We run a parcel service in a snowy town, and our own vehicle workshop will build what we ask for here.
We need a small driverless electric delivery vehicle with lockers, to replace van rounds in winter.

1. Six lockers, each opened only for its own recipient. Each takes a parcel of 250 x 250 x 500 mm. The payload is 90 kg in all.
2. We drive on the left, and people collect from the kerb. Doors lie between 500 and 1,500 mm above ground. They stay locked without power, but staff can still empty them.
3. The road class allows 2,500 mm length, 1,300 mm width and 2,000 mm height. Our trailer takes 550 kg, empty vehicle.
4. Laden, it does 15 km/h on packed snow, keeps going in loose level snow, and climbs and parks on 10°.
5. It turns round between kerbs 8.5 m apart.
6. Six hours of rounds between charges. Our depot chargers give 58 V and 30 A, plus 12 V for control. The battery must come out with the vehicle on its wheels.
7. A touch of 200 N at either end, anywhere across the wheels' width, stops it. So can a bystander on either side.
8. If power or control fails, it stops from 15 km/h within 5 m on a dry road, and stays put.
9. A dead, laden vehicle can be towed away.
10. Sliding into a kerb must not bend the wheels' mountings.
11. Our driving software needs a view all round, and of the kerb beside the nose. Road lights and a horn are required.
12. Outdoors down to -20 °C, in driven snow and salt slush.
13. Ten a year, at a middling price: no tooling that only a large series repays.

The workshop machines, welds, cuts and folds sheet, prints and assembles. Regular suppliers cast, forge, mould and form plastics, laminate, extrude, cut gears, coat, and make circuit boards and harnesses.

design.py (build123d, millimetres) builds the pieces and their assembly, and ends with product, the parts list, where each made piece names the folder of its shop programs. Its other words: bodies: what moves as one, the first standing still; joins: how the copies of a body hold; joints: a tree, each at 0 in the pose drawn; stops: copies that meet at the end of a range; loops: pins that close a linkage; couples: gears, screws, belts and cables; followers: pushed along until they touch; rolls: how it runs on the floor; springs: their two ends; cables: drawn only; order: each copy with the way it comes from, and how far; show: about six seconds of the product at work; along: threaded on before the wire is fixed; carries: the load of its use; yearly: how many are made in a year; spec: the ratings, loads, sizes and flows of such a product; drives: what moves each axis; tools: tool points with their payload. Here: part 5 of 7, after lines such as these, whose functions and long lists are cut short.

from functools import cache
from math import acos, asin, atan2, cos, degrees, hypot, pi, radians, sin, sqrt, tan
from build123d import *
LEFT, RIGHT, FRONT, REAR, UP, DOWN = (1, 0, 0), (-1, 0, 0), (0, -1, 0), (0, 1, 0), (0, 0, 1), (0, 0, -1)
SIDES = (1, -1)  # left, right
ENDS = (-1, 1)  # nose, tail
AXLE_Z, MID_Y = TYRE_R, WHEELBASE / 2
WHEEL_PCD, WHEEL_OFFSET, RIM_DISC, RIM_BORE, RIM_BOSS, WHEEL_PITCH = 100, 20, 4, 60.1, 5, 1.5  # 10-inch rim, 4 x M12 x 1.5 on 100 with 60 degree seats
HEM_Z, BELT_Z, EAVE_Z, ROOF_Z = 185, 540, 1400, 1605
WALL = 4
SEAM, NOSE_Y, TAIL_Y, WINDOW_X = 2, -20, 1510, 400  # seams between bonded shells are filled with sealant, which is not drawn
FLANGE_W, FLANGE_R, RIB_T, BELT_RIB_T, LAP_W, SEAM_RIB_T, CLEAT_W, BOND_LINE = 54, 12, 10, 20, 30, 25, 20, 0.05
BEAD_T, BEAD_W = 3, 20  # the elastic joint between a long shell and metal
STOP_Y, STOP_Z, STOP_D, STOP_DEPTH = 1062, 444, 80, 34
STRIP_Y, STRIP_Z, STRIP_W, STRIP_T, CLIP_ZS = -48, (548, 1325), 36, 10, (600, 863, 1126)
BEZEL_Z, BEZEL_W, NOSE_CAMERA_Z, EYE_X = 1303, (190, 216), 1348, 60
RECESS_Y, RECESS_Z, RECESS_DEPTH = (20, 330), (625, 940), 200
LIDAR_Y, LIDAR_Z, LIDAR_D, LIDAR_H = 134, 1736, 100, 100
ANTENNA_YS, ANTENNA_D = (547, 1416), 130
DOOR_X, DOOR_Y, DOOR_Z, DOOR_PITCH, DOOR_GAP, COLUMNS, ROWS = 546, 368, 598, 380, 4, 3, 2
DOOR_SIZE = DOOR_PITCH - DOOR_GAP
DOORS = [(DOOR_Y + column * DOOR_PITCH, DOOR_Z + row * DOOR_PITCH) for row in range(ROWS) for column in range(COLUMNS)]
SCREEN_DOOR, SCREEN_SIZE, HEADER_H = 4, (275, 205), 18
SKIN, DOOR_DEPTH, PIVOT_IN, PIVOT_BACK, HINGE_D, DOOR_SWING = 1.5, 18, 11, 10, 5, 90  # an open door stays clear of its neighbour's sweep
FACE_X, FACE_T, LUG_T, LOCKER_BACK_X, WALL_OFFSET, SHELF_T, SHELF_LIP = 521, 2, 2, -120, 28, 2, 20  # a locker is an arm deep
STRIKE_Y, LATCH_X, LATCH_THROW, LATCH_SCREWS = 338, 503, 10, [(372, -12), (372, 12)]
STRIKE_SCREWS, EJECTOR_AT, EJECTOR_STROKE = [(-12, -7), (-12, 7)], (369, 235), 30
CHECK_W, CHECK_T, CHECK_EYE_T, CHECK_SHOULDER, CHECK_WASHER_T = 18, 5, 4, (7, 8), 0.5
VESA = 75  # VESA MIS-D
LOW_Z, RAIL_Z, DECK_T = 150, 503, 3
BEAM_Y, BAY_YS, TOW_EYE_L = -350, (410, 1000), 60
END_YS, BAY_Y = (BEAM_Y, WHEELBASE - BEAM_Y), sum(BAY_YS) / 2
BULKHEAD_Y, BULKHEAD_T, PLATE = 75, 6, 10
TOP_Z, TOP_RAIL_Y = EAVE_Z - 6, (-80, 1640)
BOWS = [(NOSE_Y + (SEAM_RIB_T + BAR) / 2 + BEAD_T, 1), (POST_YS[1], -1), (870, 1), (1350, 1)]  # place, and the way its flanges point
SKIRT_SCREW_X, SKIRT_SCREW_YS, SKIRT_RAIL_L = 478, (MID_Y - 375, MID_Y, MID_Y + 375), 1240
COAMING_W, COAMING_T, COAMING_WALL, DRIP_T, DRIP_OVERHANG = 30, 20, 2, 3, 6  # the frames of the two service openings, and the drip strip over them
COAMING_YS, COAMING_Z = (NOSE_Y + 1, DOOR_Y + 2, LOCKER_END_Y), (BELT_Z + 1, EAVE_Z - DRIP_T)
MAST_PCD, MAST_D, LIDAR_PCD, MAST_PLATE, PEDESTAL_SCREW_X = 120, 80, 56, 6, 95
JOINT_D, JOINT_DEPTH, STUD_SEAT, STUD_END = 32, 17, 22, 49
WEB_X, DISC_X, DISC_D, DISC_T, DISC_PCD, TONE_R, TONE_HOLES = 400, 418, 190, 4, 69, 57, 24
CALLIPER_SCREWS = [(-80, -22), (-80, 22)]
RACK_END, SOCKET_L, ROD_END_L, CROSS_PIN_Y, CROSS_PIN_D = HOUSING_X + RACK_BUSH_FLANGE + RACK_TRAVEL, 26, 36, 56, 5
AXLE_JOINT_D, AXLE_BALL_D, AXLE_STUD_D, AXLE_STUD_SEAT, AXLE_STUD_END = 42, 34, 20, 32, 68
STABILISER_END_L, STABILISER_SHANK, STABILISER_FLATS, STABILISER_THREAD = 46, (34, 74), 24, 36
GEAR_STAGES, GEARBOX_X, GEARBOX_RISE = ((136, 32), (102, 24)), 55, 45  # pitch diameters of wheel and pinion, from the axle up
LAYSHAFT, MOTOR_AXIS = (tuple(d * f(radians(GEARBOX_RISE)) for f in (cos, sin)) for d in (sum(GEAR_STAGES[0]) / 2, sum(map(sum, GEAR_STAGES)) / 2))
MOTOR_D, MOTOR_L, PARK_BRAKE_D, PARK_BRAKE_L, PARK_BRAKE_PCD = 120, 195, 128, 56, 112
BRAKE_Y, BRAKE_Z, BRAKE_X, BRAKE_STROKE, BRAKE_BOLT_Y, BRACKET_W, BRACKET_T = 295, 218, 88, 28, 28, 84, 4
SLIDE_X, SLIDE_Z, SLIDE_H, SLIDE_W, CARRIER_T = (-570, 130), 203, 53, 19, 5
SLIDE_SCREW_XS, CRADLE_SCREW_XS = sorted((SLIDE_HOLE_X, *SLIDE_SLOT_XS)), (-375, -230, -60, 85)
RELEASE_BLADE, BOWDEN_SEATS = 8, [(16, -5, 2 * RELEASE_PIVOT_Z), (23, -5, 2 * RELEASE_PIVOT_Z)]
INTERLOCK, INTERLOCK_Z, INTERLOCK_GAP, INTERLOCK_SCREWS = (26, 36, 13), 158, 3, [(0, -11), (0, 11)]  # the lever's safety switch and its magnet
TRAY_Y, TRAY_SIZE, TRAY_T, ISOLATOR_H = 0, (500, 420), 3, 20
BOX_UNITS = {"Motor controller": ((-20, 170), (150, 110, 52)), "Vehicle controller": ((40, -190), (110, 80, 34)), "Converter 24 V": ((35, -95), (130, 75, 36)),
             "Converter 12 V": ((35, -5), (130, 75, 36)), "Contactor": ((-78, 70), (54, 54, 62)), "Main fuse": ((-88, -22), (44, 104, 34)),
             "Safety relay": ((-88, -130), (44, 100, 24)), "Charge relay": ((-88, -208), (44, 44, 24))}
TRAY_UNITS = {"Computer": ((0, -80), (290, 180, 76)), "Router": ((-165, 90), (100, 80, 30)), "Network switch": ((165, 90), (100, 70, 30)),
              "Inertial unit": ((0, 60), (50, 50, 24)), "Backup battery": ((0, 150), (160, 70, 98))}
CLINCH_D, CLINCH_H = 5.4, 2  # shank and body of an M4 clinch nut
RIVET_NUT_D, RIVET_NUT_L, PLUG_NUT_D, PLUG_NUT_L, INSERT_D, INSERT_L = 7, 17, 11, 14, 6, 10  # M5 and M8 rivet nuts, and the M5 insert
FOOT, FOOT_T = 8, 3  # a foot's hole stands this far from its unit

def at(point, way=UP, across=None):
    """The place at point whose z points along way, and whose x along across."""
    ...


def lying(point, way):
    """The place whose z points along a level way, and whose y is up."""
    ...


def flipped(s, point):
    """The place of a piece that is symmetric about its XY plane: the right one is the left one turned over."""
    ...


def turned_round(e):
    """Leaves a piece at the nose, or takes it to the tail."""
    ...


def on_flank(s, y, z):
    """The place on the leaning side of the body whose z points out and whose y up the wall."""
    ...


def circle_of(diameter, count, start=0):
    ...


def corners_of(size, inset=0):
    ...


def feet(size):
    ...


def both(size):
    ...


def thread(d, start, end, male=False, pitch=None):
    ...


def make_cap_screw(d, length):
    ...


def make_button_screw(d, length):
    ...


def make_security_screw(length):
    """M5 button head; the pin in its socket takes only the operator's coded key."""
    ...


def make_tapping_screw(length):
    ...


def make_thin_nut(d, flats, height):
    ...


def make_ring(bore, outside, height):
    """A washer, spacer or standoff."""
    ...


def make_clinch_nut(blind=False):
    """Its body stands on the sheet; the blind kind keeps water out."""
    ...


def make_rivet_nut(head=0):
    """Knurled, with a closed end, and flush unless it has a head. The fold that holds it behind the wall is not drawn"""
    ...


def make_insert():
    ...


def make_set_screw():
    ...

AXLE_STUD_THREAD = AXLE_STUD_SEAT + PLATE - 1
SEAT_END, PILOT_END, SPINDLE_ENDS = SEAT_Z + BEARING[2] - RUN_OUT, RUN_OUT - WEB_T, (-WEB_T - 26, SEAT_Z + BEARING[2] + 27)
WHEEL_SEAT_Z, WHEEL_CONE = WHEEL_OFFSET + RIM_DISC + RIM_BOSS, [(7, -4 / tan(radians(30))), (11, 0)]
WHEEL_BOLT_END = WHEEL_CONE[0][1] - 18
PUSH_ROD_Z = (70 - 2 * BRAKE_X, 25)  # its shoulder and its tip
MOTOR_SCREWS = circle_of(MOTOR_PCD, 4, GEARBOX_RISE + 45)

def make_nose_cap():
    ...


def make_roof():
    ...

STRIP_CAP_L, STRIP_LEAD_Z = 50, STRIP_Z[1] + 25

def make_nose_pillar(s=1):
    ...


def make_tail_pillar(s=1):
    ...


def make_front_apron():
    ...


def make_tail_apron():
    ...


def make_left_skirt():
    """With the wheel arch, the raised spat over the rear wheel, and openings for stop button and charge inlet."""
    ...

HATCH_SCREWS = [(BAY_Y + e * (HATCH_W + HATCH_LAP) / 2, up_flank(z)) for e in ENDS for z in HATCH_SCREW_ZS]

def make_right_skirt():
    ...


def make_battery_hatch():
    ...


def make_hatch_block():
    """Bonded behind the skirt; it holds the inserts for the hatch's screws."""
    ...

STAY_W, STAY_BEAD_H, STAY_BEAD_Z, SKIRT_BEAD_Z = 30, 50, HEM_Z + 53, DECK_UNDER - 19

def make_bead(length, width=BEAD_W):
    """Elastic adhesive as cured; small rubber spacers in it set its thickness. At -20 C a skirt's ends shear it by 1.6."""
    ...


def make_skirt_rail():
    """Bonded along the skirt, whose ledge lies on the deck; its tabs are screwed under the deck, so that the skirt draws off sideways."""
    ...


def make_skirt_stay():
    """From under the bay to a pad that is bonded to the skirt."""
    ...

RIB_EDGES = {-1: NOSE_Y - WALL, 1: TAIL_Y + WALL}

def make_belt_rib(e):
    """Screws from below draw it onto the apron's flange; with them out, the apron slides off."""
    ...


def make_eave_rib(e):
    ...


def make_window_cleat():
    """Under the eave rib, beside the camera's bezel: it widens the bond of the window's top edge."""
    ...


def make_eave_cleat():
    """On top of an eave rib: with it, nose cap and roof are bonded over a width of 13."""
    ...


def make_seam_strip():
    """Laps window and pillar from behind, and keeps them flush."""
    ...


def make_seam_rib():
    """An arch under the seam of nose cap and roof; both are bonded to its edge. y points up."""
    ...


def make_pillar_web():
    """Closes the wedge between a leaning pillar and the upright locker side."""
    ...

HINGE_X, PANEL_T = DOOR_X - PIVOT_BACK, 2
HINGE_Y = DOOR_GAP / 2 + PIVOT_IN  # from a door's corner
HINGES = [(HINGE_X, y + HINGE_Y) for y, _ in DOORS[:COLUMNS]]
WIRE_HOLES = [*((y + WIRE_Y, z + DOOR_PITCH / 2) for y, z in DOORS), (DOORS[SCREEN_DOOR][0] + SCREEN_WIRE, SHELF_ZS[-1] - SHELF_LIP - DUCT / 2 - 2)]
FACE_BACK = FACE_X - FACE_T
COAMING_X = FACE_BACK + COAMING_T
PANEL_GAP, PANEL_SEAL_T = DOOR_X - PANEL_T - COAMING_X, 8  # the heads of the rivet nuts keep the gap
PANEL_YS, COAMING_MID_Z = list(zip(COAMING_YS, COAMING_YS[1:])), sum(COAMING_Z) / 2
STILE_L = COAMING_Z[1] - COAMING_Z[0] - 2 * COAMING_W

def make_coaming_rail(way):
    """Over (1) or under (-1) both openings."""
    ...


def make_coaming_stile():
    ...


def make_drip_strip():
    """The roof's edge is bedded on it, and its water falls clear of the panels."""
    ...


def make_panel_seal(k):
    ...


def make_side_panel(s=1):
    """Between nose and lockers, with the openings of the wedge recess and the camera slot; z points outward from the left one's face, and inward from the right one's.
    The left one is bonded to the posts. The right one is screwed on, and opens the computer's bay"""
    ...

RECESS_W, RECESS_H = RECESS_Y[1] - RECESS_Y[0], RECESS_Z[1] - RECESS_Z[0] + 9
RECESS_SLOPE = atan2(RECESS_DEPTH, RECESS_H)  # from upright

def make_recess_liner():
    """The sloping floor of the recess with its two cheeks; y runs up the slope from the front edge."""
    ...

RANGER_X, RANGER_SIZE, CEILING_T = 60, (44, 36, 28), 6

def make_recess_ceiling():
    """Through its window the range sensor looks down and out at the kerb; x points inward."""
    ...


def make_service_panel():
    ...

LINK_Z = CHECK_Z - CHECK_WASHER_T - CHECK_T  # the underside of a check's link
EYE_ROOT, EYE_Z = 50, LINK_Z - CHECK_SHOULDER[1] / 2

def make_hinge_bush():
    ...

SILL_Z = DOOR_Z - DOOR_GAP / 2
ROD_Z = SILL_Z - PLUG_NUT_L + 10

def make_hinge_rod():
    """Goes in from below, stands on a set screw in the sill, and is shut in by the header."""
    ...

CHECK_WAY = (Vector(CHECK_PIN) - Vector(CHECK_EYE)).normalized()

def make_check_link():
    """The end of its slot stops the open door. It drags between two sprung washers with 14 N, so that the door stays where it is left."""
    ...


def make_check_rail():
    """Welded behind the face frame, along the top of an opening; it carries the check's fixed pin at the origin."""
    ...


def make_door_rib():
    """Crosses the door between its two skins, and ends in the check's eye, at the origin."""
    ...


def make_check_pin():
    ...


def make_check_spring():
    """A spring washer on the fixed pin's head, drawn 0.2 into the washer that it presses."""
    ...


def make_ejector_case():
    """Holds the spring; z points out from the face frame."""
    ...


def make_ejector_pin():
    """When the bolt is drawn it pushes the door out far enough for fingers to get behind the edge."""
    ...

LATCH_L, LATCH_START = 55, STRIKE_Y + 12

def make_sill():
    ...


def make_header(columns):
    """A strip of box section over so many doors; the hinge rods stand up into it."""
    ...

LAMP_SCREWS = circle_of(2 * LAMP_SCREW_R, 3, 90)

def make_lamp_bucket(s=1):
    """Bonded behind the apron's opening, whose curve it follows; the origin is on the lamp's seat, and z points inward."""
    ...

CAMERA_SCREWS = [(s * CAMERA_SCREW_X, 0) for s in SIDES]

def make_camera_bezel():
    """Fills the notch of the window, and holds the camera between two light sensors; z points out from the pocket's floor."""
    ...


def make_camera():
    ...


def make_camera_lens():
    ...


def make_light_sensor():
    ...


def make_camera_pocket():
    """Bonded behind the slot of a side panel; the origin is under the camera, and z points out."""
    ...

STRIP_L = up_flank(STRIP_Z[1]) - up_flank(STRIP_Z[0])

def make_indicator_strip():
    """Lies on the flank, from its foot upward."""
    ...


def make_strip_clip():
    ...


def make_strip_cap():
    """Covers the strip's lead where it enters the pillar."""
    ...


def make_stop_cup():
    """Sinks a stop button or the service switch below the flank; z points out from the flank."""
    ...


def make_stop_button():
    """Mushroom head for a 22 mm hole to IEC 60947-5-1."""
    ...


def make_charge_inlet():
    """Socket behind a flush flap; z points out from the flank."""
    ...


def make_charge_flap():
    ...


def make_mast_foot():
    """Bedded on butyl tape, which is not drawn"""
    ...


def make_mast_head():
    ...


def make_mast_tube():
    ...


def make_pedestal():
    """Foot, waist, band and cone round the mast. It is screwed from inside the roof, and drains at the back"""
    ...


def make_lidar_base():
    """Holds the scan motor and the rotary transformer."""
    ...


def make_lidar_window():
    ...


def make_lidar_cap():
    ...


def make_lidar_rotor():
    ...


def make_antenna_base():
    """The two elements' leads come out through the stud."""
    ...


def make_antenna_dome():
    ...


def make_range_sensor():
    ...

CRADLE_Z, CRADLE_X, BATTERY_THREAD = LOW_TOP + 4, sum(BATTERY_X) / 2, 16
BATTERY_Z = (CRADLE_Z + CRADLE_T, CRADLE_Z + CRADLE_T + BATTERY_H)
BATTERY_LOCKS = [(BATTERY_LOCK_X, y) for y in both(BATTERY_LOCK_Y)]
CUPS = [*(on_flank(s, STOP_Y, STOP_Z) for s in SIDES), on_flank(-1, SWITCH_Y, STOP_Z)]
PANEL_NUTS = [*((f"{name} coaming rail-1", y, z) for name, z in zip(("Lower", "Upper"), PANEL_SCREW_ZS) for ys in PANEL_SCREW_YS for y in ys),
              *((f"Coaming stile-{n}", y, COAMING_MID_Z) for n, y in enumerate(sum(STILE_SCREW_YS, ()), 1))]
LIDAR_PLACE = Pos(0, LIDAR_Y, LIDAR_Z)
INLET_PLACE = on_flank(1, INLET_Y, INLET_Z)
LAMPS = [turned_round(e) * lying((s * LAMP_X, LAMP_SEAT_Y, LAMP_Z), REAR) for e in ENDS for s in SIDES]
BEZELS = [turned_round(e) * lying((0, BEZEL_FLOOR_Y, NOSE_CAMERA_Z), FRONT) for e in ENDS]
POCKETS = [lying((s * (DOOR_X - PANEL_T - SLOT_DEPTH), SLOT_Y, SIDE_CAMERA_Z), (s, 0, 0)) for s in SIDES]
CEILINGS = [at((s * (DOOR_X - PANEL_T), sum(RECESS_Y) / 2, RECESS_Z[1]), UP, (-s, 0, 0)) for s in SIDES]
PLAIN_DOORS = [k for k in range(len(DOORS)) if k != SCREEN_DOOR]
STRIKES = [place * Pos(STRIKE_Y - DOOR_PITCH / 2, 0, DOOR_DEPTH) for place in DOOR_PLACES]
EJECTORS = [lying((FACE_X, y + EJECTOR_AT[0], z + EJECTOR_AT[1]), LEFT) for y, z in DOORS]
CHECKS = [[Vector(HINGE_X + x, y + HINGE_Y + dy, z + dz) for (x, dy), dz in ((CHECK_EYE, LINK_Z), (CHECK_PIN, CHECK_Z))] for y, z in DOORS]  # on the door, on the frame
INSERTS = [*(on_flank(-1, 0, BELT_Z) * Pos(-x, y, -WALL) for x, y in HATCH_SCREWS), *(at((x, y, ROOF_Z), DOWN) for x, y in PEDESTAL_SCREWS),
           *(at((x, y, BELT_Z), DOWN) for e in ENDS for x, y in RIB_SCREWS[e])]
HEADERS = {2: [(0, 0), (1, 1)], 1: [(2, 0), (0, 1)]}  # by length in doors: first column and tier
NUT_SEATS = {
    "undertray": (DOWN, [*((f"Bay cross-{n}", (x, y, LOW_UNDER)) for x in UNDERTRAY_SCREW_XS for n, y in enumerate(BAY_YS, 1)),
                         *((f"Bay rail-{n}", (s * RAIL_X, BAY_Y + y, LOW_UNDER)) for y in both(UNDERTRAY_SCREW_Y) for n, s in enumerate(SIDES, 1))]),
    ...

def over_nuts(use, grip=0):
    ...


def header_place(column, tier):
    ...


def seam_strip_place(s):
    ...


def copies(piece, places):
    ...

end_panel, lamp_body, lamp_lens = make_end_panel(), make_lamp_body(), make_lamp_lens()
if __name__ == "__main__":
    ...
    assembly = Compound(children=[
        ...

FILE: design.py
        *copies(make_clinch_nut(), [place * at((x, y, -SKIN), DOWN) for place in STRIKES for x, y in STRIKE_SCREWS]),  # Strike nut
        *copies(make_button_screw(4, 8), [place * Pos(x, y, 3) for place in STRIKES for x, y in STRIKE_SCREWS]),  # Strike screw
        *copies(make_ejector_case(), EJECTORS),  # Ejector case
        *copies(make_ejector_pin(), EJECTORS),  # Ejector pin
        *copies(make_thin_nut(12, 18, 6), [place * at((0, 0, -FACE_T), DOWN) for place in EJECTORS]),  # Ejector nut
        *copies(make_hinge_bush(), [at((HINGE_X, y + HINGE_Y, z + (DOOR_PITCH + e * DOOR_SIZE) / 2), (0, 0, -e)) for y, z in DOORS for e in ENDS]),  # Hinge bush
        *copies(make_hinge_rod(), [Pos(x, y, ROD_Z) for x, y in HINGES]),  # Hinge rod
        *copies(make_ring(8, PLUG_NUT_D + 0.04, PLUG_NUT_L), [at((x, y, SILL_Z), DOWN) for x, y in HINGES]),  # Plug nut
        *copies(make_set_screw(), [at((x, y, SILL_Z - PLUG_NUT_L), DOWN) for x, y in HINGES]),  # Hinge plug
        *copies(make_check_rail(), [Pos(pin) for _, pin in CHECKS]),  # Check rail
        *copies(make_door_rib(), [Pos(eye) * Pos(0, 0, EYE_Z - LINK_Z) for eye, _ in CHECKS]),  # Door rib
        *copies(make_check_link(), [at(eye, UP, CHECK_WAY) for eye, _ in CHECKS]),  # Check link
        *copies(make_check_pin(), [at(spot, DOWN) for check in CHECKS for spot in check]),  # Check pin
        *copies(make_ring(CHECK_SHOULDER[0] + 0.2, 16, CHECK_WASHER_T), [at((pin.X, pin.Y, z), DOWN) for eye, pin in CHECKS for z in (pin.Z, eye.Z)]),  # Check washer
        *copies(make_check_spring(), [Pos(pin) * Pos(0, 0, -CHECK_SHOULDER[1]) for _, pin in CHECKS]),  # Check spring
        Location() * make_sill(),  # Sill-1
        *copies(make_header(2), [header_place(*spot) for spot in HEADERS[2]]),  # Long header
        *copies(make_header(1), [header_place(*spot) for spot in HEADERS[1]]),  # Short header
        lying((DOOR_X, 0, 0), LEFT) * make_side_panel(1),  # Left side panel-1
        lying((-DOOR_X, 0, 0), LEFT) * make_side_panel(-1),  # Right side panel-1
        *copies(make_recess_liner(), [at((s * (DOOR_X - PANEL_T), sum(RECESS_Y) / 2, RECESS_Z[1] - RECESS_H), (s * cos(RECESS_SLOPE), 0, sin(RECESS_SLOPE)), (0, s, 0)) for s in SIDES]),  # Recess liner
        *copies(make_recess_ceiling(), CEILINGS),  # Recess ceiling
        *copies(make_range_sensor(), [place * Pos(RANGER_X, 0, CEILING_T) for place in CEILINGS]),  # Range sensor
        *copies(make_cap_screw(4, 8), [place * Pos(RANGER_X + x, y, CEILING_T + FOOT_T) for place in CEILINGS for x, y in feet(RANGER_SIZE)]),  # Range sensor screw
        lying((COAMING_T / 2 - COAMING_X, COAMING_YS[0], COAMING_Z[0] + COAMING_W / 2), REAR) * make_coaming_rail(-1),  # Lower coaming rail-1
        lying((COAMING_T / 2 - COAMING_X, COAMING_YS[0], COAMING_Z[1] - COAMING_W / 2), REAR) * make_coaming_rail(1),  # Upper coaming rail-1
        *copies(make_coaming_stile(), [at((COAMING_T / 2 - COAMING_X, y - e * COAMING_W / 2, COAMING_MID_Z + e * STILE_L / 2), (0, 0, -e), RIGHT) for ys in PANEL_YS for e, y in zip(ENDS, ys)]),  # Coaming stile
        Pos(0, 0, COAMING_Z[1]) * make_drip_strip(),  # Drip strip-1
        lying((-COAMING_X, sum(PANEL_YS[0]) / 2, COAMING_MID_Z), RIGHT) * make_panel_seal(0),  # Side panel seal-1
        lying((-COAMING_X, sum(PANEL_YS[1]) / 2, COAMING_MID_Z), RIGHT) * make_panel_seal(1),  # Service panel seal-1
        lying((-DOOR_X, 0, 0), LEFT) * make_service_panel(),  # Service panel-1
        *copies(make_rivet_nut(PANEL_GAP), [at((PANEL_T - DOOR_X, y, z), RIGHT) for _, y, z in PANEL_NUTS]),  # Panel nut
        *copies(make_security_screw(16), [at((-DOOR_X, y, z), RIGHT) for _, y, z in PANEL_NUTS]),  # Panel screw

        Location() * make_front_apron(),  # Front apron-1
        turned_round(1) * make_tail_apron(),  # Tail apron-1
        *copies(make_lamp_bucket(1), LAMPS[::2]),  # Left lamp bucket
        *copies(make_lamp_bucket(-1), LAMPS[1::2]),  # Right lamp bucket
        *copies(lamp_body, LAMPS[:2]),  # Headlamp
        *copies(lamp_lens, LAMPS[:2]),  # Headlamp lens
        *copies(lamp_body, LAMPS[2:]),  # Tail lamp
        *copies(lamp_lens, LAMPS[2:]),  # Tail lamp lens
        *copies(make_tapping_screw(13), [place * Pos(x, y, 3) for place in LAMPS for x, y in LAMP_SCREWS]),  # Lamp screw
        on_flank(1, 0, BELT_Z) * make_left_skirt(),  # Left skirt-1
        on_flank(-1, 0, BELT_Z) * make_right_skirt(),  # Right skirt-1
        *copies(make_skirt_rail(), [Pos(0, MID_Y) * Rot(0, 0, 90 - 90 * s) for s in SIDES]),  # Skirt rail
        *copies(make_button_screw(5, 16), over_nuts("skirts", 2)),  # Skirt screw
        *copies(make_skirt_stay(), [at((0, y, 0), UP, (s, 0, 0)) for s in SIDES for y in BAY_YS]),  # Skirt stay
        *copies(make_bead(SKIRT_RAIL_L), [on_flank(s, MID_Y, SKIRT_BEAD_Z) * Pos(0, 0, -WALL - BEAD_T) for s in SIDES]),  # Skirt bead
        *copies(make_bead(STAY_W, STAY_BEAD_H), [on_flank(s, y, STAY_BEAD_Z) * Pos(0, 0, -WALL - BEAD_T) for s in SIDES for y in BAY_YS]),  # Stay bead
        *copies(make_button_screw(5, 16), over_nuts("stays", 2)),  # Stay screw
        on_flank(-1, BAY_Y, BELT_Z) * make_battery_hatch(),  # Battery hatch-1
        *copies(make_hatch_block(), [on_flank(-1, y, BELT_Z) * Pos(0, 0, -WALL) for y, _ in HATCH_SCREWS[::2]]),  # Hatch block
        *copies(make_insert(), INSERTS),  # Insert
        *copies(make_security_screw(16), [place * Pos(0, 0, WALL + 3) for place in INSERTS[:4]]),  # Hatch screw
        *copies(make_stop_cup(), CUPS),  # Stop cup
        *copies(make_stop_button(), [place * Pos(0, 0, -STOP_DEPTH) for place in CUPS[:2]]),  # Stop button
        *copies(make_thin_nut(22, 28, 5), [place * Pos(0, 0, -STOP_DEPTH - 8) for place in CUPS]),  # Switch nut
        INLET_PLACE * make_charge_inlet(),  # Charge inlet-1
        INLET_PLACE * make_charge_flap(),  # Charge flap-1
        Location() * end_panel,  # Front window-1
        turned_round(1) * end_panel,  # Tail panel-1
        Location() * make_nose_pillar(1),  # Left nose pillar-1
        Location() * make_nose_pillar(-1),  # Right nose pillar-1
        Location() * make_tail_pillar(1),  # Left tail pillar-1
        Location() * make_tail_pillar(-1),  # Right tail pillar-1
        Pos(0, 0, BELT_Z) * make_belt_rib(-1),  # Nose belt rib-1
        Pos(0, 0, BELT_Z) * make_belt_rib(1),  # Tail belt rib-1
        Pos(0, 0, TOP_Z) * make_eave_rib(-1),  # Nose eave rib-1
        Pos(0, 0, TOP_Z) * make_eave_rib(1),  # Tail eave rib-1
        *copies(make_pillar_web(), [lying((0, RIB_EDGES[e] - e * WALL / 2, 0), (0, -s, 0)) for e in ENDS for s in SIDES]),  # Pillar web
        *copies(make_window_cleat(), [turned_round(e) * flipped(s, (0, 0, TOP_Z - RIB_T / 2)) for e in ENDS for s in SIDES]),  # Window cleat
        *copies(make_eave_cleat(), [turned_round(e) * Pos(0, 0, TOP_Z + RIB_T) for e in ENDS]),  # Eave cleat
        *copies(make_seam_strip(), [turned_round(e) * seam_strip_place(s) for e in ENDS for s in SIDES]),  # Seam strip

        lying((0, NOSE_Y, 0), FRONT) * make_seam_rib(),  # Seam rib-1
        *copies(make_button_screw(5, 16), [place * Pos(0, 0, WALL + DECK_T) for place in INSERTS[6:]]),  # Belt rib screw
        *copies(make_button_screw(5, 20), over_nuts("eave ribs", RIB_T)),  # Eave rib screw
        *copies(make_camera_bezel(), BEZELS),  # Camera bezel
        *copies(make_camera_pocket(), POCKETS),  # Camera pocket
        *copies(make_camera(), BEZELS + POCKETS),  # Camera
        *copies(make_camera_lens(), BEZELS + POCKETS),  # Camera lens
        *copies(make_cap_screw(3, 10), [place * at((x, y, -4), DOWN) for place in BEZELS + POCKETS for x, y in CAMERA_SCREWS]),  # Camera screw
        *copies(make_light_sensor(), [place * Pos(s * EYE_X, 0) for place in BEZELS for s in SIDES]),  # Light sensor
        *copies(make_indicator_strip(), [on_flank(s, STRIP_Y, STRIP_Z[0]) for s in SIDES]),  # Indicator strip
        *copies(make_strip_clip(), [on_flank(s, STRIP_Y, z) for s in SIDES for z in CLIP_ZS]),  # Strip clip
        *copies(make_strip_cap(), [on_flank(s, STRIP_Y, STRIP_Z[0]) * Pos(0, STRIP_L + STRIP_CAP_L / 2) for s in SIDES]),  # Strip cap
        Location() * make_nose_cap(),  # Nose cap-1
        Location() * make_roof(),  # Roof-1
        *copies(make_antenna_base(), [Pos(0, y, ROOF_Z) for y in ANTENNA_YS]),  # Antenna base
        *copies(make_antenna_dome(), [Pos(0, y, ROOF_Z) for y in ANTENNA_YS]),  # Antenna dome
        *copies(make_thin_nut(16, 22, 5), [at((0, y, ROOF_Z - WALL), DOWN) for y in ANTENNA_YS]),  # Antenna nut
        Pos(0, LIDAR_Y, ROOF_Z) * make_mast_foot(),  # Mast foot-1
        Pos(0, LIDAR_Y, ROOF_Z + MAST_PLATE) * make_mast_tube(),  # Mast tube-1
        LIDAR_PLACE * Pos(0, 0, -MAST_PLATE) * make_mast_head(),  # Mast head-1
        *copies(make_button_screw(5, 25), over_nuts("mast", BEAD_T + WALL + MAST_PLATE)),  # Mast screw
        LIDAR_PLACE * make_lidar_base(),  # Lidar base-1
        LIDAR_PLACE * make_lidar_window(),  # Lidar window-1
        LIDAR_PLACE * make_lidar_cap(),  # Lidar cap-1
        LIDAR_PLACE * make_lidar_rotor(),  # Lidar rotor-1
        *copies(make_cap_screw(4, 12), [LIDAR_PLACE * at((x, y, -MAST_PLATE), DOWN) for x, y in circle_of(LIDAR_PCD, 3)]),  # Lidar screw
        Pos(0, LIDAR_Y, ROOF_Z) * make_pedestal(),  # Pedestal-1
        *copies(make_button_screw(5, 12), [place * Pos(0, 0, WALL) for place in INSERTS[4:6]]),  # Pedestal screw
    ])

# ---------------------------------------------------------------- the product

STEEL, STRONG, ALLOY, MACHINED, NYLON = "mild steel S235", "structural steel S355", "aluminium 5052-H32", "aluminium 6061-T6", "PA12"
BLACK, GLOSS, TURQUOISE, GREY, ZINC, BARE = "black paint", "#0a0a0c paint", "#5fd9d9 paint", "#dcdedd paint", "zinc steel", "aluminium"


def ids(name, *numbers):
    return [f"{name}-{n}" for n in numbers]


def batch(name, count, k=0):
    """The k-th so many copies of a piece."""
    return ids(name, *range(k * count + 1, (k + 1) * count + 1))


def each(names, number=1):
    """That copy of each of several pieces."""
    return [f"{name}-{number}" for name in names.split(", ")]


def made(names, material, finish, folder=None, **more):
    return {name: {"folder": folder or name.lower().replace(" ", "_"), "material": material, "finish": finish, **more} for name in names.split(", ")}


def standard(names, size):
    return {name: {"bought": size} for name in names.split(", ")}


def bought(unit, **parts):
    """The parts of a bought unit, each with its finish, material, grams and threads."""
    return {name.replace("_", " "): {"bought": unit, "finish": part[0], "material": part[1], "grams": part[2], **({"threads": part[3]} if part[3:] else {})} for name, part in parts.items()}


def tapped(d, spots, z0, z1):
    return [thread(d, (x, y, z0), (x, y, z1)) for x, y in spots]


STUD_THREAD = [thread(12, (0, 0, STUD_SEAT), (0, 0, STUD_END), True)]
STUD = ("steel", "steel", 60, STUD_THREAD)
LARGE_STUD = ("steel", "steel", 300, [thread(16, (0, 0, AXLE_STUD_THREAD), (0, 0, AXLE_STUD_END), True)])
LAMP = ("chrome", "aluminium", 480)
UNITS = {"Motor controller": ("brushless motor controller 48 V, 60 A rated, 150 A peak, with CAN", "aluminium", 1700),
         "Vehicle controller": ("vehicle controller 12 V with CAN, fused outputs, watchdog and remote-control transceiver", "aluminium", 450),
         "Converter 24 V": ("DC converter 48 V to 24 V 15 A", "aluminium", 700), "Converter 12 V": ("DC converter 48 V to 12 V 25 A with backup charger", "aluminium", 700),
         "Contactor": ("main contactor 48 V 200 A with precharge and mirror contact, 24 V coil", "PA6", 430), "Main fuse": ("fuse holder with 100 A fuse, branch fuses and minus bar", "PA6", 240),
         "Safety relay": ("two-channel safety relay 24 V with force-guided contacts, instant and delayed by 3 s, and monitored reset", "PA6", 240),
         "Charge relay": ("charge relay 60 V 50 A with auxiliary contact, 12 V coil", "PA6", 110),
         "Computer": ("fanless driving computer 24 V 120 W with satellite receiver", "aluminium", 5200), "Router": ("mobile router 12 V 8 W with RS-485 port", "aluminium", 450),
         "Network switch": ("Ethernet switch 12 V 6 W", "aluminium", 350), "Inertial unit": ("inertial unit 12 V 1 W", "aluminium", 110),
         "Backup battery": ("sealed lead battery 12 V 7 Ah in its holder, with fuse, remote switch and low-voltage cut-off", "ABS", 2700)}
RIVET_NUT = (ZINC, "steel", 3, [thread(5, (0, 0, -4), (0, 0, 2 - RIVET_NUT_L))])

pieces = {
    **made("Rail, Cross member, Outrigger, Chassis post, Stabiliser post, Bay cross, Bay rail, Spine, Bumper beam, Damper bridge, Clevis, Brake bracket, Brake tie", STEEL, BLACK),
    **made("Stabiliser brace, Tail strut, Interlock tab, Box bearer, Slide carrier, End liner stay, Front liner stay, Rear liner stay", STEEL, BLACK),
    **made("Floor bar, Eave bar, Cross bar, Locker bearer, Body post, Roof bow, Lidar bridge, Rail sleeve, Beam sleeve, Cross sleeve, Bar sleeve", STEEL, BLACK),
    **made("Bulkhead, Joint lug, Swing lug, Tow eye, Lower wishbone, Upper wishbone, Pivot tube, Knuckle web, Knuckle lug, Steering arm, Swing tube, Swing nose, Swing saddle", STRONG, BLACK),
    **made("Undertray, Arch liner", "PP", "black plastic"),
    **made("Deck, Skirt stay", ALLOY, BLACK),
    **made("Front bumper plate, Tail bumper plate, Bumper spacer", MACHINED, BLACK),
    **made("Front bumper, Tail bumper", "foam", "#1c1c1c rubber"),
    **made("Pivot bush", "acetal (POM)", "white plastic"),
    **made("Pivot sleeve, Face frame, Hinge lug, Hinge rod, Door strike, Check rail, Check link", "stainless steel 304", "stainless steel"),
    **made("Spindle", "alloy steel 42CrMo4", ZINC),
    **made("Front hub, Rear hub", "steel C45", ZINC),
    **made("Brake disc", "stainless steel 420", "stainless steel"),
    **made("Tie rod, Stabiliser rod", "free-cutting steel 11SMnPb30", ZINC),
    **made("Steering housing, Mast foot, Mast tube, Mast head", MACHINED, BARE),
    **made("Pinion", "case-hardening steel 16MnCr5", "blackened steel"),
    **made("Rack", "alloy steel 42CrMo4", "steel"),
    **made("Rack bush", "phosphor bronze", "bronze"),
    **made("Wheel cover, Stop cup, Camera pocket, Strip clip", NYLON, GREY),
    **made("Pedestal", NYLON, "#d5e2df paint"),
    **made("Left lamp bucket, Right lamp bucket, Camera bezel, Strip cap", NYLON, "black plastic"),
    **made("Battery cradle, Power box, Power lid, Computer tray, Locker wall, Locker shelf, Locker back, Locker cleat, Door liner, Screen liner, Door rib, Skirt rail, Mast shim", ALLOY, BARE),
    **made("Lid gasket", "foam", "black rubber"),
    **made("Stop board, Locker board", "FR4", "green"),
    **made("Door, Screen door, Sill, Left side panel, Right side panel, Recess liner, Recess ceiling, Service panel, Drip strip", ALLOY, TURQUOISE),
    **made("Long header, Short header", "aluminium 6063-T6", TURQUOISE),
    **made("Lower coaming rail, Upper coaming rail, Coaming stile, Wire duct", "aluminium 6063-T6", BARE),
    **made("Front apron, Tail apron, Left skirt, Right skirt, Battery hatch", "ASA", GREY),
    **made("Front window", "PC", GLOSS, "end_panel"),
    **made("Tail panel", "PC", TURQUOISE, "end_panel"),
    **made("Left nose pillar, Right nose pillar, Nose cap", "ASA", GLOSS),
    **made("Left tail pillar, Right tail pillar, Roof, Pillar web", "ASA", TURQUOISE),
    **made("Nose belt rib, Tail belt rib, Nose eave rib, Tail eave rib, Eave cleat, Window cleat, Seam strip, Seam rib, Hatch block", "ABS", "black plastic"),

    # A screw or bolt that has no lock nut goes in with threadlocker, unless it is in plastic.
    **standard("Undertray screw, Liner screw, Box screw, Horn screw, Switch screw, Skirt screw, Stay screw, Belt rib screw, Release screw", "ISO7380 M5x16"), **standard("Lid screw, Pedestal screw", "ISO7380 M5x12"),
    **standard("Slide screw, Cradle screw", "ISO7380 M5x10"), **standard("Eave rib screw", "ISO7380 M5x20"), **standard("Mast screw", "ISO7380 M5x25"), **standard("Lamp screw", "TAPPING 4.8x13"),
    **standard("Pivot bolt", "ISO4017 M10x180"), **standard("Cross bolt", "ISO4017 M10x130"), **standard("Frame bolt", "ISO4017 M10x110"), **standard("Damper bolt, Bumper bolt", "ISO4017 M10x55"),
    **standard("Axle bolt", "ISO4017 M10x25"), **standard("Tail bumper bolt", "ISO4017 M10x90"), **standard("Cylinder bolt, Battery bolt", "ISO4017 M8x16"),
    **standard("Isolator nut", "ISO7040 M6"), **standard("Pivot nut, Damper nut, Frame nut", "ISO7040 M10"), **standard("Ball joint nut, Rod end nut", "ISO7040 M12"), **standard("Spindle nut, Hub nut, Axle joint nut, Stabiliser nut", "ISO7040 M16"),
    **standard("Rod end jam nut, Ejector nut", "ISO4035 M12"), **standard("Stabiliser jam nut", "ISO4035 M16"), **standard("Spindle washer, Axle joint washer, Stabiliser washer", "ISO7089 M16"),
    **standard("Sealing washer", "NYLON M5"), **standard("Hinge plug", "ISO4026 M8x10"),
    **standard("Standoff", "STANDOFF M3x8"), **standard("Strike nut", "CLINCH M4"), **standard("Insert", "INSERT M5x10"),
    **standard("Motor screw, Calliper screw", "ISO4762 M8x20"), **standard("Front calliper screw", "ISO4762 M8x25"), **standard("Housing screw", "ISO4762 M6x80"), **standard("Parking brake screw", "ISO4762 M6x65"),
    **standard("Steering motor screw", "ISO4762 M6x16"), **standard("Tray screw", "ISO4762 M6x10"), **standard("Lidar screw", "ISO4762 M4x12"),
    **standard("Box unit screw, Tray unit screw, Range sensor screw", "ISO4762 M4x8"), **standard("Camera screw", "ISO4762 M3x10"),
    **standard("Disc screw", "ISO7380 M8x16"), **standard("Latch screw, Strike screw, Screen screw", "ISO7380 M4x8"), **standard("Interlock screw", "ISO7380 M4x20"), **standard("Board screw", "ISO7380 M3x6"),
    **standard("Pinion bearing outer, Pinion bearing inner", "BEARING 6002"),

    **bought("sealed double-row wheel bearing 25 x 52 x 37", Hub_bearing_outer=("steel", "steel", 220), Hub_bearing_inner=("steel", "steel", 90)),
    **bought("sealed press-in ball joint, knurled 32, ball 25, M12 stud", Ball_joint_housing=("blackened steel", "steel", 95), Ball_joint_stud=("steel", "steel", 115, STUD_THREAD)),
    **bought("sealed press-in ball joint, knurled 42, ball 34, M16 stud", Axle_joint_housing=("blackened steel", "steel", 200), Axle_joint_stud=LARGE_STUD),
    **bought("sealed track rod end M16, ball 34", Stabiliser_end=("blackened steel", "steel", 350, [thread(16, *[(x, 0, 0) for x in STABILISER_SHANK], True)]), Stabiliser_stud=LARGE_STUD),
    **bought("sealed tie rod end M12", Rod_end_housing=("blackened steel", "steel", 110, [thread(12, (23, 0, 0), (60, 0, 0), True)]), Rod_end_stud=STUD),
    **bought("sealed axial ball joint M12", Rack_joint_socket=(ZINC, "steel", 140, [thread(12, (0, 0, -SOCKET_L), (0, 0, -SOCKET_L - 16), True)]), Rack_joint_stud=STUD),
    **bought("coil-over damper 244 with spherical eyes and threaded spring seat, stroke 52, spring 75 N/mm, free length 168, on a helper spring that opens by 25",
             Damper_body=("blackened steel", "steel", 650), Damper_rod=("chrome", "steel", 380), Damper_spring=("#c0281e paint", "spring steel", 850),
             Helper_spring=("#c0281e paint", "spring steel", 150), Damper_ball=("steel", "steel", 20)),
    **bought("rubber-covered sealing cap 26 x 6.5", Housing_cap=("black rubber", "rubber NBR", 5)),
    **bought("rack bellows 32, stroke 96, with two hose clamps", Rack_bellows=("black rubber", "rubber CR", 40)),
    **bought("telescopic double universal joint 25 x 132, bore 14", Universal_joint=("blackened steel", "steel", 380)),
    **bought("coiled spring pin ISO 8748 5 x 24", Cross_pin=("blackened steel", "spring steel", 2.5)),
    **bought("servo gear motor 48 V 400 W, worm 16:1, limited to 30 N m, with driver and absolute encoder", Steering_motor=("#303236 paint", "aluminium", 3400), Steering_output=("steel", "steel", 190)),
    **bought("transaxle gearbox 18:1 with limited-slip differential, bearings and lip seals, in oil",
             Transaxle_case=(BARE, "aluminium", 11500, [*tapped(8, [(MOTOR_AXIS[0] + x, MOTOR_AXIS[1] + y) for x, y in MOTOR_SCREWS], GEARBOX_X, GEARBOX_X - 13),
                                                       *(thread(8, (TONE_R, 0, s * (WEB_X - PLATE)), (TONE_R, 0, s * WEB_X), pitch=1) for s in SIDES)]),
             Differential=("steel", "steel", 4200), Layshaft=("steel", "steel", 1400), Input_pinion=("steel", "steel", 120),
             Half_shaft=("steel", "steel", 1800, [thread(16, (0, 0, WEB_X + SEAT_END), (0, 0, WEB_X + SPINDLE_ENDS[1]), True)])),
    **bought("brushless motor 48 V 2000 W, 8 N m rated to 2400 rpm, 24 N m peak, 3200 rpm at most", Motor_stator=("#303236 paint", "aluminium", 7200, tapped(6, circle_of(PARK_BRAKE_PCD, 3), MOTOR_L, MOTOR_L - 14)), Motor_rotor=("steel", "steel", 3700)),
    **bought("spring-applied brake 24 V 38 W, 32 N m holding, with hand release and encoder", Parking_brake=("blackened steel", "steel", 3500), Parking_disc=("steel", "steel", 200)),
    **bought("parallel key DIN 6885 A 8 x 7 x 32", Hub_key=("steel", "steel", 13)),
    **bought("two-piston hydraulic calliper with pads", Calliper=("#b3261e paint", "aluminium", 750, [thread(8, (0, y, z), (14, y, z)) for y, z in CALLIPER_SCREWS])),
    **bought("inductive speed sensor M8 x 1, 12 V", Speed_sensor=("stainless steel", "stainless steel", 25, [thread(8, (0, 0, 0), (0, 0, 20), True, 1)])),
    **bought("inductive speed sensor M8 x 1, 12 V, long barrel", Front_speed_sensor=("stainless steel", "stainless steel", 27, [thread(8, (0, 0, 0), (0, 0, 25), True, 1)])),
    **bought("steel wheel 10 x 4.5 with winter tyre 145/70 R10", Rim=(GREY, "steel", 3400), Tyre=("black rubber", "rubber", 4400)),
    **bought("wheel bolt M12 x 1.5 with 60 degree cone", Wheel_bolt=(ZINC, "steel", 55, [thread(12, (0, 0, WHEEL_CONE[0][1]), (0, 0, WHEEL_BOLT_END), True, WHEEL_PITCH)])),
    **bought("electric ball screw cylinder 48 V 200 W, 1.5 kN, with driver, fail-safe spring of 1 kN, 24 V holding magnet and hand release",
             Brake_cylinder=("#303236 paint", "aluminium", 3000, tapped(8, [(s * BRAKE_BOLT_Y, 0) for s in SIDES], 0, 14)),
             Brake_rod=("chrome", "steel", 230, tapped(8, [(0, 0)], -70, -56))),
    **bought("tandem master cylinder 19 mm with reservoir, push rod and a pressure limiter for the rear", Master_cylinder=(BARE, "aluminium", 650, tapped(8, [(s * BRAKE_BOLT_Y, 0) for s in SIDES], 0, 14)),
             Master_piston=("steel", "steel", 100), Push_rod=(ZINC, "steel", 52, [thread(8, (0, 0, PUSH_ROD_Z[0]), (0, 0, PUSH_ROD_Z[0] - 12), True)])),
    **bought("ratchet hand lever for two Bowden cables", Release_base=(ZINC, "steel", 200),
             Release_lever=("#c0281e paint", "steel", 300, [thread(4, *[(x, -y, INTERLOCK_Z + z) for y in both(RELEASE_BLADE / 2)]) for x, z in INTERLOCK_SCREWS])),
    **bought("coded magnetic safety switch 24 V 0.4 A, two contacts, IP67, with M8 plug", Interlock_switch=("black plastic", "PA6", 25)),
    **bought("coded magnet 26 x 36 x 13", Interlock_magnet=("black plastic", "PA6", 20)),
    **bought("telescopic ball slide 53 x 19 x 700, full extension, locks in and out, 100 kg a pair", Battery_slide=(ZINC, "steel", 1000),
             Battery_runner=(ZINC, "steel", 1500, tapped(5, [(x, 0) for x in CRADLE_SCREW_XS], SLIDE_W, SLIDE_W - 6))),
    **bought("heated lithium iron phosphate battery 48 V 100 Ah with protection that a charger wakes, management and thermistors",
             Battery=("#2a2d31 paint", "steel", 50000, tapped(8, BATTERY_LOCKS, BATTERY_Z[0], BATTERY_Z[0] + BATTERY_THREAD))),
    **{name: {"bought": unit, "finish": "#3a3d42 paint", "material": material, "grams": grams} for name, (unit, material, grams) in UNITS.items()},
    **bought("battery service switch 48 V 200 A with key and auxiliary contact", Service_switch=("#c0281e plastic", "PA6", 150, [thread(22, (0, 0, 0), (0, 0, -16), True, 1.5)])),
    **bought("stop button 22 mm, two opening contacts, 24 V 2 A", Stop_button=("#c0281e plastic", "PA6", 60, [thread(22, (0, 0, 0), (0, 0, -16), True, 1.5)])),
    **bought("panel nut M22 x 1.5", Switch_nut=("black plastic", "PA6", 3, [thread(22, (0, 0, 0), (0, 0, 5), pitch=1.5)])),
    **bought("panel nut M16 x 1.5", Antenna_nut=("brass", "brass", 9, [thread(16, (0, 0, 0), (0, 0, 5), pitch=1.5)])),
    **bought("blind self-clinching nut M4", Clinch_nut=(ZINC, "steel", 1.5, [thread(4, (0, 0, -CLINCH_H), (0, 0, 6))])),
    **bought("closed rivet nut M5, knurled, flush", Rivet_nut=RIVET_NUT), **bought("closed rivet nut M5, knurled, flat head", Lid_nut=RIVET_NUT),
    **bought("open rivet nut M8, knurled, flush", Plug_nut=("stainless steel", "stainless steel", 5, [thread(8, (0, 0, 4), (0, 0, PLUG_NUT_L))])),
    **bought("ribbed end plug for square tube 40 x 40 x 4", Tube_plug=("black rubber", "TPE", 9)),
    **bought("membrane grommet for a 60 mm hole", Grommet=("black rubber", "rubber EPDM", 10)),
    **bought("grommet for a 20 mm hole", Mast_grommet=("black rubber", "rubber EPDM", 2)),
    **bought("thin grommet for a 20 mm hole, bore 16", Wire_grommet=("black rubber", "rubber EPDM", 1)),
    **bought("wide washer ISO 7093-1, 5.3 x 15 x 1", Undertray_washer=(ZINC, "steel", 1.2)),
    **bought("hardened washer 17 x 30 x 5", Hub_washer=("blackened steel", "steel", 19)),
    **bought("rubber isolator 25 x 20, M6", Isolator=("black rubber", "rubber", 28, [thread(6, (0, 0, 0), (0, 0, -12), True), thread(6, (0, 0, ISOLATOR_H), (0, 0, ISOLATOR_H - 9))])),
    **bought("disc horn 12 V 3 A", Horn=("blackened steel", "steel", 280)),
    **bought("pressure-wave switch 24 V, 4 mbar, two opening contacts", Bumper_switch=("black plastic", "PA6", 45)),
    **bought("motor latch 12 V 2 A, 50 N, with bolt spring, door switch and hand release",
             Latch_case=(ZINC, "steel", 130, [thread(4, (FACE_BACK - LATCH_X, y - LATCH_START, z), (FACE_BACK - LATCH_X - 8, y - LATCH_START, z)) for y, z in LATCH_SCREWS]), Latch_bolt=("chrome", "steel", 30)),
    **bought("long-stroke spring plunger M12, stroke 30, 5 to 12 N", Ejector_case=("stainless steel", "stainless steel", 38, [thread(12, (0, 0, 0), (0, 0, -70), True)]), Ejector_pin=("stainless steel", "stainless steel", 12)),
    **bought("shoulder screw M5, shoulder 7 x 8", Check_pin=("stainless steel", "stainless steel", 4, [thread(5, (0, 0, 0), (0, 0, -CHECK_T), True)])),
    **bought("flanged plain bearing 5 x 6 x 4", Hinge_bush=("black plastic", "acetal (POM)", 0.1)),
    **bought("nylon washer 7.2 x 16 x 0.5", Check_washer=("white plastic", "PA6", 0.1)),
    **bought("pressure-wave tube 12 x 1.5, 50 Shore A, with tee, 1.14 m", Front_sensing_tube=("black rubber", "rubber EPDM", 65)),
    **bought("pressure-wave tube 12 x 1.5, 50 Shore A, with tee, 1.03 m", Tail_sensing_tube=("black rubber", "rubber EPDM", 60)),
    **bought("headed end plug for a bore of 9", Bumper_plug=("black plastic", "PA6", 3)),
    **bought("elastic polyurethane adhesive, bead 20 x 3 x 560 on rubber spacers", Roof_bead=("black rubber", "rubber", 40)),
    **bought("elastic polyurethane adhesive, bead 20 x 3 x 1240 on rubber spacers", Skirt_bead=("black rubber", "rubber", 90)),
    **bought("elastic polyurethane adhesive, pad 30 x 3 x 50 on rubber spacers", Stay_bead=("black rubber", "rubber", 5)),
    "Check spring": {"bought": "slotted conical spring washer 7.2 x 14, 35 N", "finish": "stainless steel", "material": "stainless spring steel 301", "grams": 0.3, "flexible": True},
    **bought("closed stand-off rivet nut M5, knurled, head 5 high", Panel_nut=RIVET_NUT),
    **bought("coded security screw M5 x 16, painted head", Panel_screw=(TURQUOISE, "stainless steel", 3, [thread(5, (0, 0, 0), (0, 0, -16), True)])),
    **bought("coded security screw M5 x 16", Hatch_screw=("stainless steel", "stainless steel", 3, [thread(5, (0, 0, 0), (0, 0, -16), True)])),
    **bought("self-adhesive lip seal 10 x 8.5, 20 N a metre, 1.3 m", Door_gasket=("black rubber", "rubber EPDM", 55)),
    **bought("self-adhesive lip seal 10 x 8, 20 N a metre, 2.3 m", Side_panel_seal=("black rubber", "rubber EPDM", 85)),
    **bought("self-adhesive lip seal 10 x 8, 20 N a metre, 3.8 m", Service_panel_seal=("black rubber", "rubber EPDM", 140)),
    **bought("outdoor touchscreen 10 inch, 12 V 12 W", Screen_case=("black plastic", "aluminium", 950, tapped(4, corners_of((VESA, VESA)), DOOR_DEPTH - SKIN, DOOR_DEPTH - 10)), Screen_glass=("#70767c paint", "glass", 120)),
    **bought("LED headlamp 125 mm with halo ring, 12 V 20 W", Headlamp=LAMP, Headlamp_lens=("clear", "PC", 35)),
    **bought("LED stop, tail and indicator lamp 125 mm, 12 V 9 W", Tail_lamp=LAMP, Tail_lamp_lens=("#c0281e plastic", "PC", 35)),
    **bought("LED indicator strip 12 V 6 W, self-adhesive", Indicator_strip=("#1a1a1d plastic", "PC", 220)),
    **bought("heated wide-angle camera 12 V 4 W", Camera=(BARE, "aluminium", 150, tapped(3, CAMERA_SCREWS, 0, 7)), Camera_lens=("#28301c paint", "glass", 8)),
    **bought("light sensor 12 V, self-adhesive", Light_sensor=("#2c2c30 plastic", "PC", 20)),
    **bought("time-of-flight range sensor 12 V 2 W, field of 90 degrees", Range_sensor=("black plastic", "PC", 70)),
    **bought("charge inlet 58 V 30 A with touch-proof contacts, pilot, 12 V auxiliary contact and sprung flap", Charge_inlet=("#55585a plastic", "PA6", 160), Charge_flap=(GREY, "PA6", 20)),
    **bought("combination antenna 130 mm, M16 stud: filtered satellite element and radio element 0.7 to 2.7 GHz, on separate leads",
             Antenna_base=("#35231c plastic", "aluminium", 260, [thread(16, (0, 0, 0), (0, 0, -18), True, 1.5)]), Antenna_dome=("white plastic", "ASA", 90)),
    **bought("spinning lidar 32 lines, 24 V 12 W, with scan motor", Lidar_base=(BARE, "aluminium", 420, tapped(4, circle_of(LIDAR_PCD, 3), 0, 9)), Lidar_window=(GLOSS, "PC", 50),
             Lidar_cap=(BARE, "aluminium", 130), Lidar_rotor=("black plastic", "aluminium", 390)),
}

NAMES = ("left", "right")
CORNERS = [f"{name} {end}" for end in ("front", "rear") for name in NAMES]
DOOR_COPIES = [each("Screen door, Screen liner") if k == SCREEN_DOOR else each("Door, Door liner", PLAIN_DOORS.index(k) + 1) for k in range(len(DOORS))]
DOOR_GROMMET = f"Wire grommet-{len(WIRE_HOLES) + 1}"
*ROOF_BEADS, SEAM_BEAD = batch("Roof bead", len(BOWS) + 1)
BOX_NUTS = batch("Clinch nut", 2 * len(BOX_UNITS))
TRAY_NUTS = batch("Clinch nut", 2 * len(BOX_UNITS | TRAY_UNITS))[len(BOX_NUTS):]
RIVET_NUTS = [(f"Rivet nut-{n}", use, host) for n, (use, host) in enumerate(((use, host) for use, (_, seats) in NUT_SEATS.items() for host, _ in seats), 1)]
eye_set = lambda n: each("Clevis, Damper ball, Damper bolt, Damper nut", n)
wheel_set = lambda k: [*each("Brake disc, Rim, Tyre, Wheel cover", k + 1), *batch("Disc screw", 4, k), *batch("Wheel bolt", 4, k)]
calliper_screws = lambda k: batch(("Front calliper screw", "Calliper screw")[k // 2], 2, k % 2)
speed_sensor = lambda k: each(("Front speed sensor", "Speed sensor")[k // 2], k % 2 + 1)
brake_set = lambda k: [f"Calliper-{k + 1}", *speed_sensor(k), *calliper_screws(k)]
arm_set = lambda n: [*each("Pivot tube, Ball joint housing", n), *batch("Pivot bush", 2, n - 1)]
rib_inserts = lambda k: batch("Insert", len(INSERTS))[6 + 4 * k:10 + 4 * k]

# The battery drawer is locked in while the vehicle works, and counts with the chassis; its travel for service has no joint
bodies = {"chassis": ["Rail-1"]}
for k, name in enumerate(NAMES):
    bodies[f"{name} lower arm"] = [f"Lower wishbone-{k + 1}", *arm_set(2 * k + 1), *eye_set(2 * k + 1)]
    bodies[f"{name} upper arm"] = [f"Upper wishbone-{k + 1}", *arm_set(2 * k + 2)]
    bodies[f"{name} knuckle"] = [*each("Knuckle web, Knuckle lug, Steering arm, Spindle, Spindle washer, Spindle nut, Hub bearing inner, Hub washer, Hub nut, Rod end stud, Rod end nut", k + 1),
                                 *batch("Ball joint stud", 2, k), *batch("Ball joint nut", 2, k), *brake_set(k)]
    bodies[f"{name} tie rod"] = each("Tie rod, Rack joint stud, Rod end housing, Rod end jam nut", k + 1)
    bodies[f"{name} front wheel"] = [*each("Front hub, Hub bearing outer", k + 1), *wheel_set(k)]
    bodies[f"{name} rear wheel"] = [*each("Rear hub, Half shaft, Hub key", k + 1), *each("Hub washer, Hub nut", k + 3), *wheel_set(k + 2)]
for k, corner in enumerate(CORNERS):
    bodies[f"{corner} damper"] = each("Damper body, Damper spring, Helper spring", k + 1)
    bodies[f"{corner} damper rod"] = each("Damper rod", k + 1)
bodies |= {
    "pinion": [*each("Pinion, Universal joint, Steering output"), *batch("Pinion bearing inner", 2), *batch("Cross pin", 2)],
    "rack": ["Rack-1", *batch("Rack joint socket", 2)],
    "rear axle": [*each("Transaxle case, Swing nose, Motor stator, Parking brake"), *batch("Swing tube", 2), *batch("Swing saddle", 2), "Joint lug-1", "Axle joint housing-1", *eye_set(5), *eye_set(7),
                  *each("Stabiliser stud, Stabiliser washer, Stabiliser nut"), *batch("Axle bolt", 4), *batch("Motor screw", 4), *batch("Parking brake screw", 3), *brake_set(2), *brake_set(3)],
    "stabiliser": ["Stabiliser rod-1", *batch("Stabiliser end", 2), *batch("Stabiliser jam nut", 2)],
    "differential": ["Differential-1"], "layshaft": ["Layshaft-1"], "motor rotor": each("Motor rotor, Input pinion, Parking disc"),
    "brake rod": each("Brake rod, Push rod, Master piston"), "release lever": [*each("Release lever, Interlock magnet"), *batch("Interlock screw", 2)],
    "lidar rotor": ["Lidar rotor-1"], "charge flap": ["Charge flap-1"],
}
for k in range(len(DOORS)):
    screen = [*each("Screen case, Screen glass"), *batch("Screen screw", 4), DOOR_GROMMET] if k == SCREEN_DOOR else []
    bodies[f"door {k + 1}"] = [*DOOR_COPIES[k], *each("Door strike, Door rib", k + 1), *batch("Strike nut", 2, k), *batch("Strike screw", 2, k), *batch("Hinge bush", 2, k), *screen]
    bodies[f"door check {k + 1}"] = [f"Check link-{k + 1}", f"Check pin-{2 * k + 1}"]
    bodies[f"latch {k + 1}"] = [f"Latch bolt-{k + 1}"]
    bodies[f"ejector {k + 1}"] = [f"Ejector pin-{k + 1}"]


def join(how, first, *others):
    return [[first, other, how] for other in others]


# Mild steel is MIG welded, stainless steel and aluminium TIG welded. Shells and panels are bonded with elastic polyurethane adhesive; welds and thin bond lines are not drawn
joins = []
for k in range(2):
    n, arms = k + 1, (2 * k + 1, 2 * k + 2)
    joins += join("weld", f"Rail-{n}", *batch("Cross member", 5), *batch("Outrigger", 2, k), *ids("Chassis post", n, n + 2), *batch("Bulkhead", 2), f"Damper bridge-{n}", f"Clevis-{2 * k + 6}")
    joins += join("weld", f"Bay cross-{n}", *batch("Chassis post", 2, k), *batch("Bay rail", 2))
    joins += join("weld", f"Bumper beam-{n}", *batch("Chassis post", 2, k + 2)) + join("weld", f"Cross member-{n}", *batch("Chassis post", 2, k + 2))
    joins += join("weld", f"Spine-{n}", "Bumper beam-1", "Bay cross-1", *batch("Bulkhead", 2), "Brake bracket-1")
    joins += join("weld", f"Damper bridge-{n}", f"Clevis-{2 * k + 2}", *batch("Bulkhead", 2))
    joins += join("weld", f"Box bearer-{n}", "Bay rail-1", f"Chassis post-{2 * k + 1}") + join("weld", f"Slide carrier-{n}", "Bay rail-2", f"Bay cross-{n}", f"Chassis post-{2 * k + 2}")
    joins += join("weld", f"Bumper beam-{n}", f"Tow eye-{n}", *batch("End liner stay", 2, k)) + join("weld", f"Bay cross-{n}", *batch(("Front liner stay", "Rear liner stay")[k], 2))
    joins += join("weld", f"Lower wishbone-{n}", f"Pivot tube-{arms[0]}", f"Clevis-{arms[0]}") + join("weld", f"Upper wishbone-{n}", f"Pivot tube-{arms[1]}")
    joins += join("press", f"Lower wishbone-{n}", f"Ball joint housing-{arms[0]}") + join("press", f"Upper wishbone-{n}", f"Ball joint housing-{arms[1]}")
    joins += [pair for arm in arms for pair in join("press", f"Pivot tube-{arm}", *batch("Pivot bush", 2, arm - 1))]
    joins += join("weld", f"Knuckle web-{n}", *each("Knuckle lug, Steering arm", n))
    joins += join("press", f"Front hub-{n}", f"Hub bearing outer-{n}")
    joins += join("press", "Steering housing-1", f"Rack bush-{n}") + join("press", "Pinion-1", f"Pinion bearing inner-{n}") + join("press", "Universal joint-1", f"Cross pin-{n}")
    joins += join("clamp", f"Rack bush-{n}", f"Rack bellows-{n}") + join("weld", "Brake bracket-1", f"Brake tie-{n}")
    joins += join("weld", f"Swing tube-{n}", "Swing nose-1", f"Swing saddle-{n}") + join("weld", f"Swing saddle-{n}", f"Clevis-{2 * k + 5}")
    joins += join("weld", f"Floor bar-{n}", *batch("Cross bar", 2), *batch("Body post", 3, k)) + join("weld", f"Eave bar-{n}", *batch("Body post", 3, k), *batch("Roof bow", len(BOWS)))
    joins += join("weld", f"Rail-{n}", *ids("Rail sleeve", n, n + 2)) + join("weld", f"Bumper beam-{n}", *batch("Beam sleeve", 4, k))
    joins += join("weld", f"Outrigger-{arms[0]}", f"Rail sleeve-{n + 4}") + join("weld", f"Outrigger-{arms[1]}", f"Rail sleeve-{n + 6}")
    joins += join("weld", f"Cross bar-{n}", *batch("Cross sleeve", 2, k), *ids("Body post", n + 1, n + 4)) + join("weld", f"Floor bar-{n}", *ids("Bar sleeve", n, n + 2))
    joins += join("weld", f"Cross bar-{n}", "Locker bearer-1") + join("weld", f"Roof bow-{n}", "Lidar bridge-1")
    panel, name = f"{NAMES[k].title()} side panel-1", NAMES[k].title()
    joins += join("weld", panel, *each("Recess liner, Recess ceiling", n)) + join("glue", panel, f"Camera pocket-{n}")
    joins += join("glue", f"{name} skirt-1", *each("Stop cup, Skirt bead", n), *batch("Stay bead", 2, k))
    joins += join("glue", f"Skirt rail-{n}", f"Skirt bead-{n}") + [[stay, bead, "glue"] for stay, bead in zip(batch("Skirt stay", 2, k), batch("Stay bead", 2, k))]
    joins += join("glue", f"{name} nose pillar-1", *each("Nose belt rib, Nose eave rib"), *each("Pillar web, Indicator strip, Strip cap", n), *batch("Strip clip", 3, k))
    joins += join("glue", f"{name} tail pillar-1", *each("Tail belt rib, Tail eave rib"), f"Pillar web-{n + 2}")
    end, pane = (("Front", "Nose"), ("Tail", "Tail"))[k], ("Front window-1", "Tail panel-1")[k]
    joins += join("glue", pane, f"{end[1]} belt rib-1", f"{end[1]} eave rib-1", f"Camera bezel-{n}") + join("glue", f"Camera bezel-{n}", *batch("Light sensor", 2, k))
    joins += [pair for cleat in batch("Window cleat", 2, k) for pair in join("glue", cleat, pane, f"{end[1]} eave rib-1")] + join("press", f"{end[1]} belt rib-1", *rib_inserts(k))
    joins += join("glue", f"Eave cleat-{n}", f"{end[1]} eave rib-1", ("Nose cap-1", "Roof-1")[k])
    joins += [pair for strip, hand in zip(batch("Seam strip", 2, k), NAMES[:: -ENDS[k]]) for pair in join("glue", strip, pane, f"{hand.title()} {end[1].lower()} pillar-1")]
    joins += join("glue", f"{end[0]} apron-1", *each("Left lamp bucket, Right lamp bucket", n)) + join("glue", f"{end[0]} bumper plate-1", f"{end[0]} bumper-1")
    joins += join("glue", f"{end[0]} sensing tube-1", f"{end[0]} bumper plate-1") + join("press", f"{end[0]} sensing tube-1", *batch("Bumper plug", 2, k))
joins += [[tube, plug, "press"] for tube, plug in zip(2 * [*batch("Bumper beam", 2), *batch("Bay cross", 2)], batch("Tube plug", 8))]
joins += [pair for strut in batch("Tail strut", 2) for pair in join("weld", strut, "Bumper beam-2", "Cross member-5")]
joins += join("weld", "Stabiliser brace-1", "Stabiliser post-1", "Cross member-5") + join("weld", "Chassis post-4", "Interlock tab-1")
joins += join("weld", "Stabiliser post-1", "Rail-2", "Joint lug-2") + join("weld", "Bay cross-2", "Swing lug-1") + join("weld", "Swing saddle-1", "Joint lug-1") + join("press", "Swing nose-1", "Axle joint housing-1")
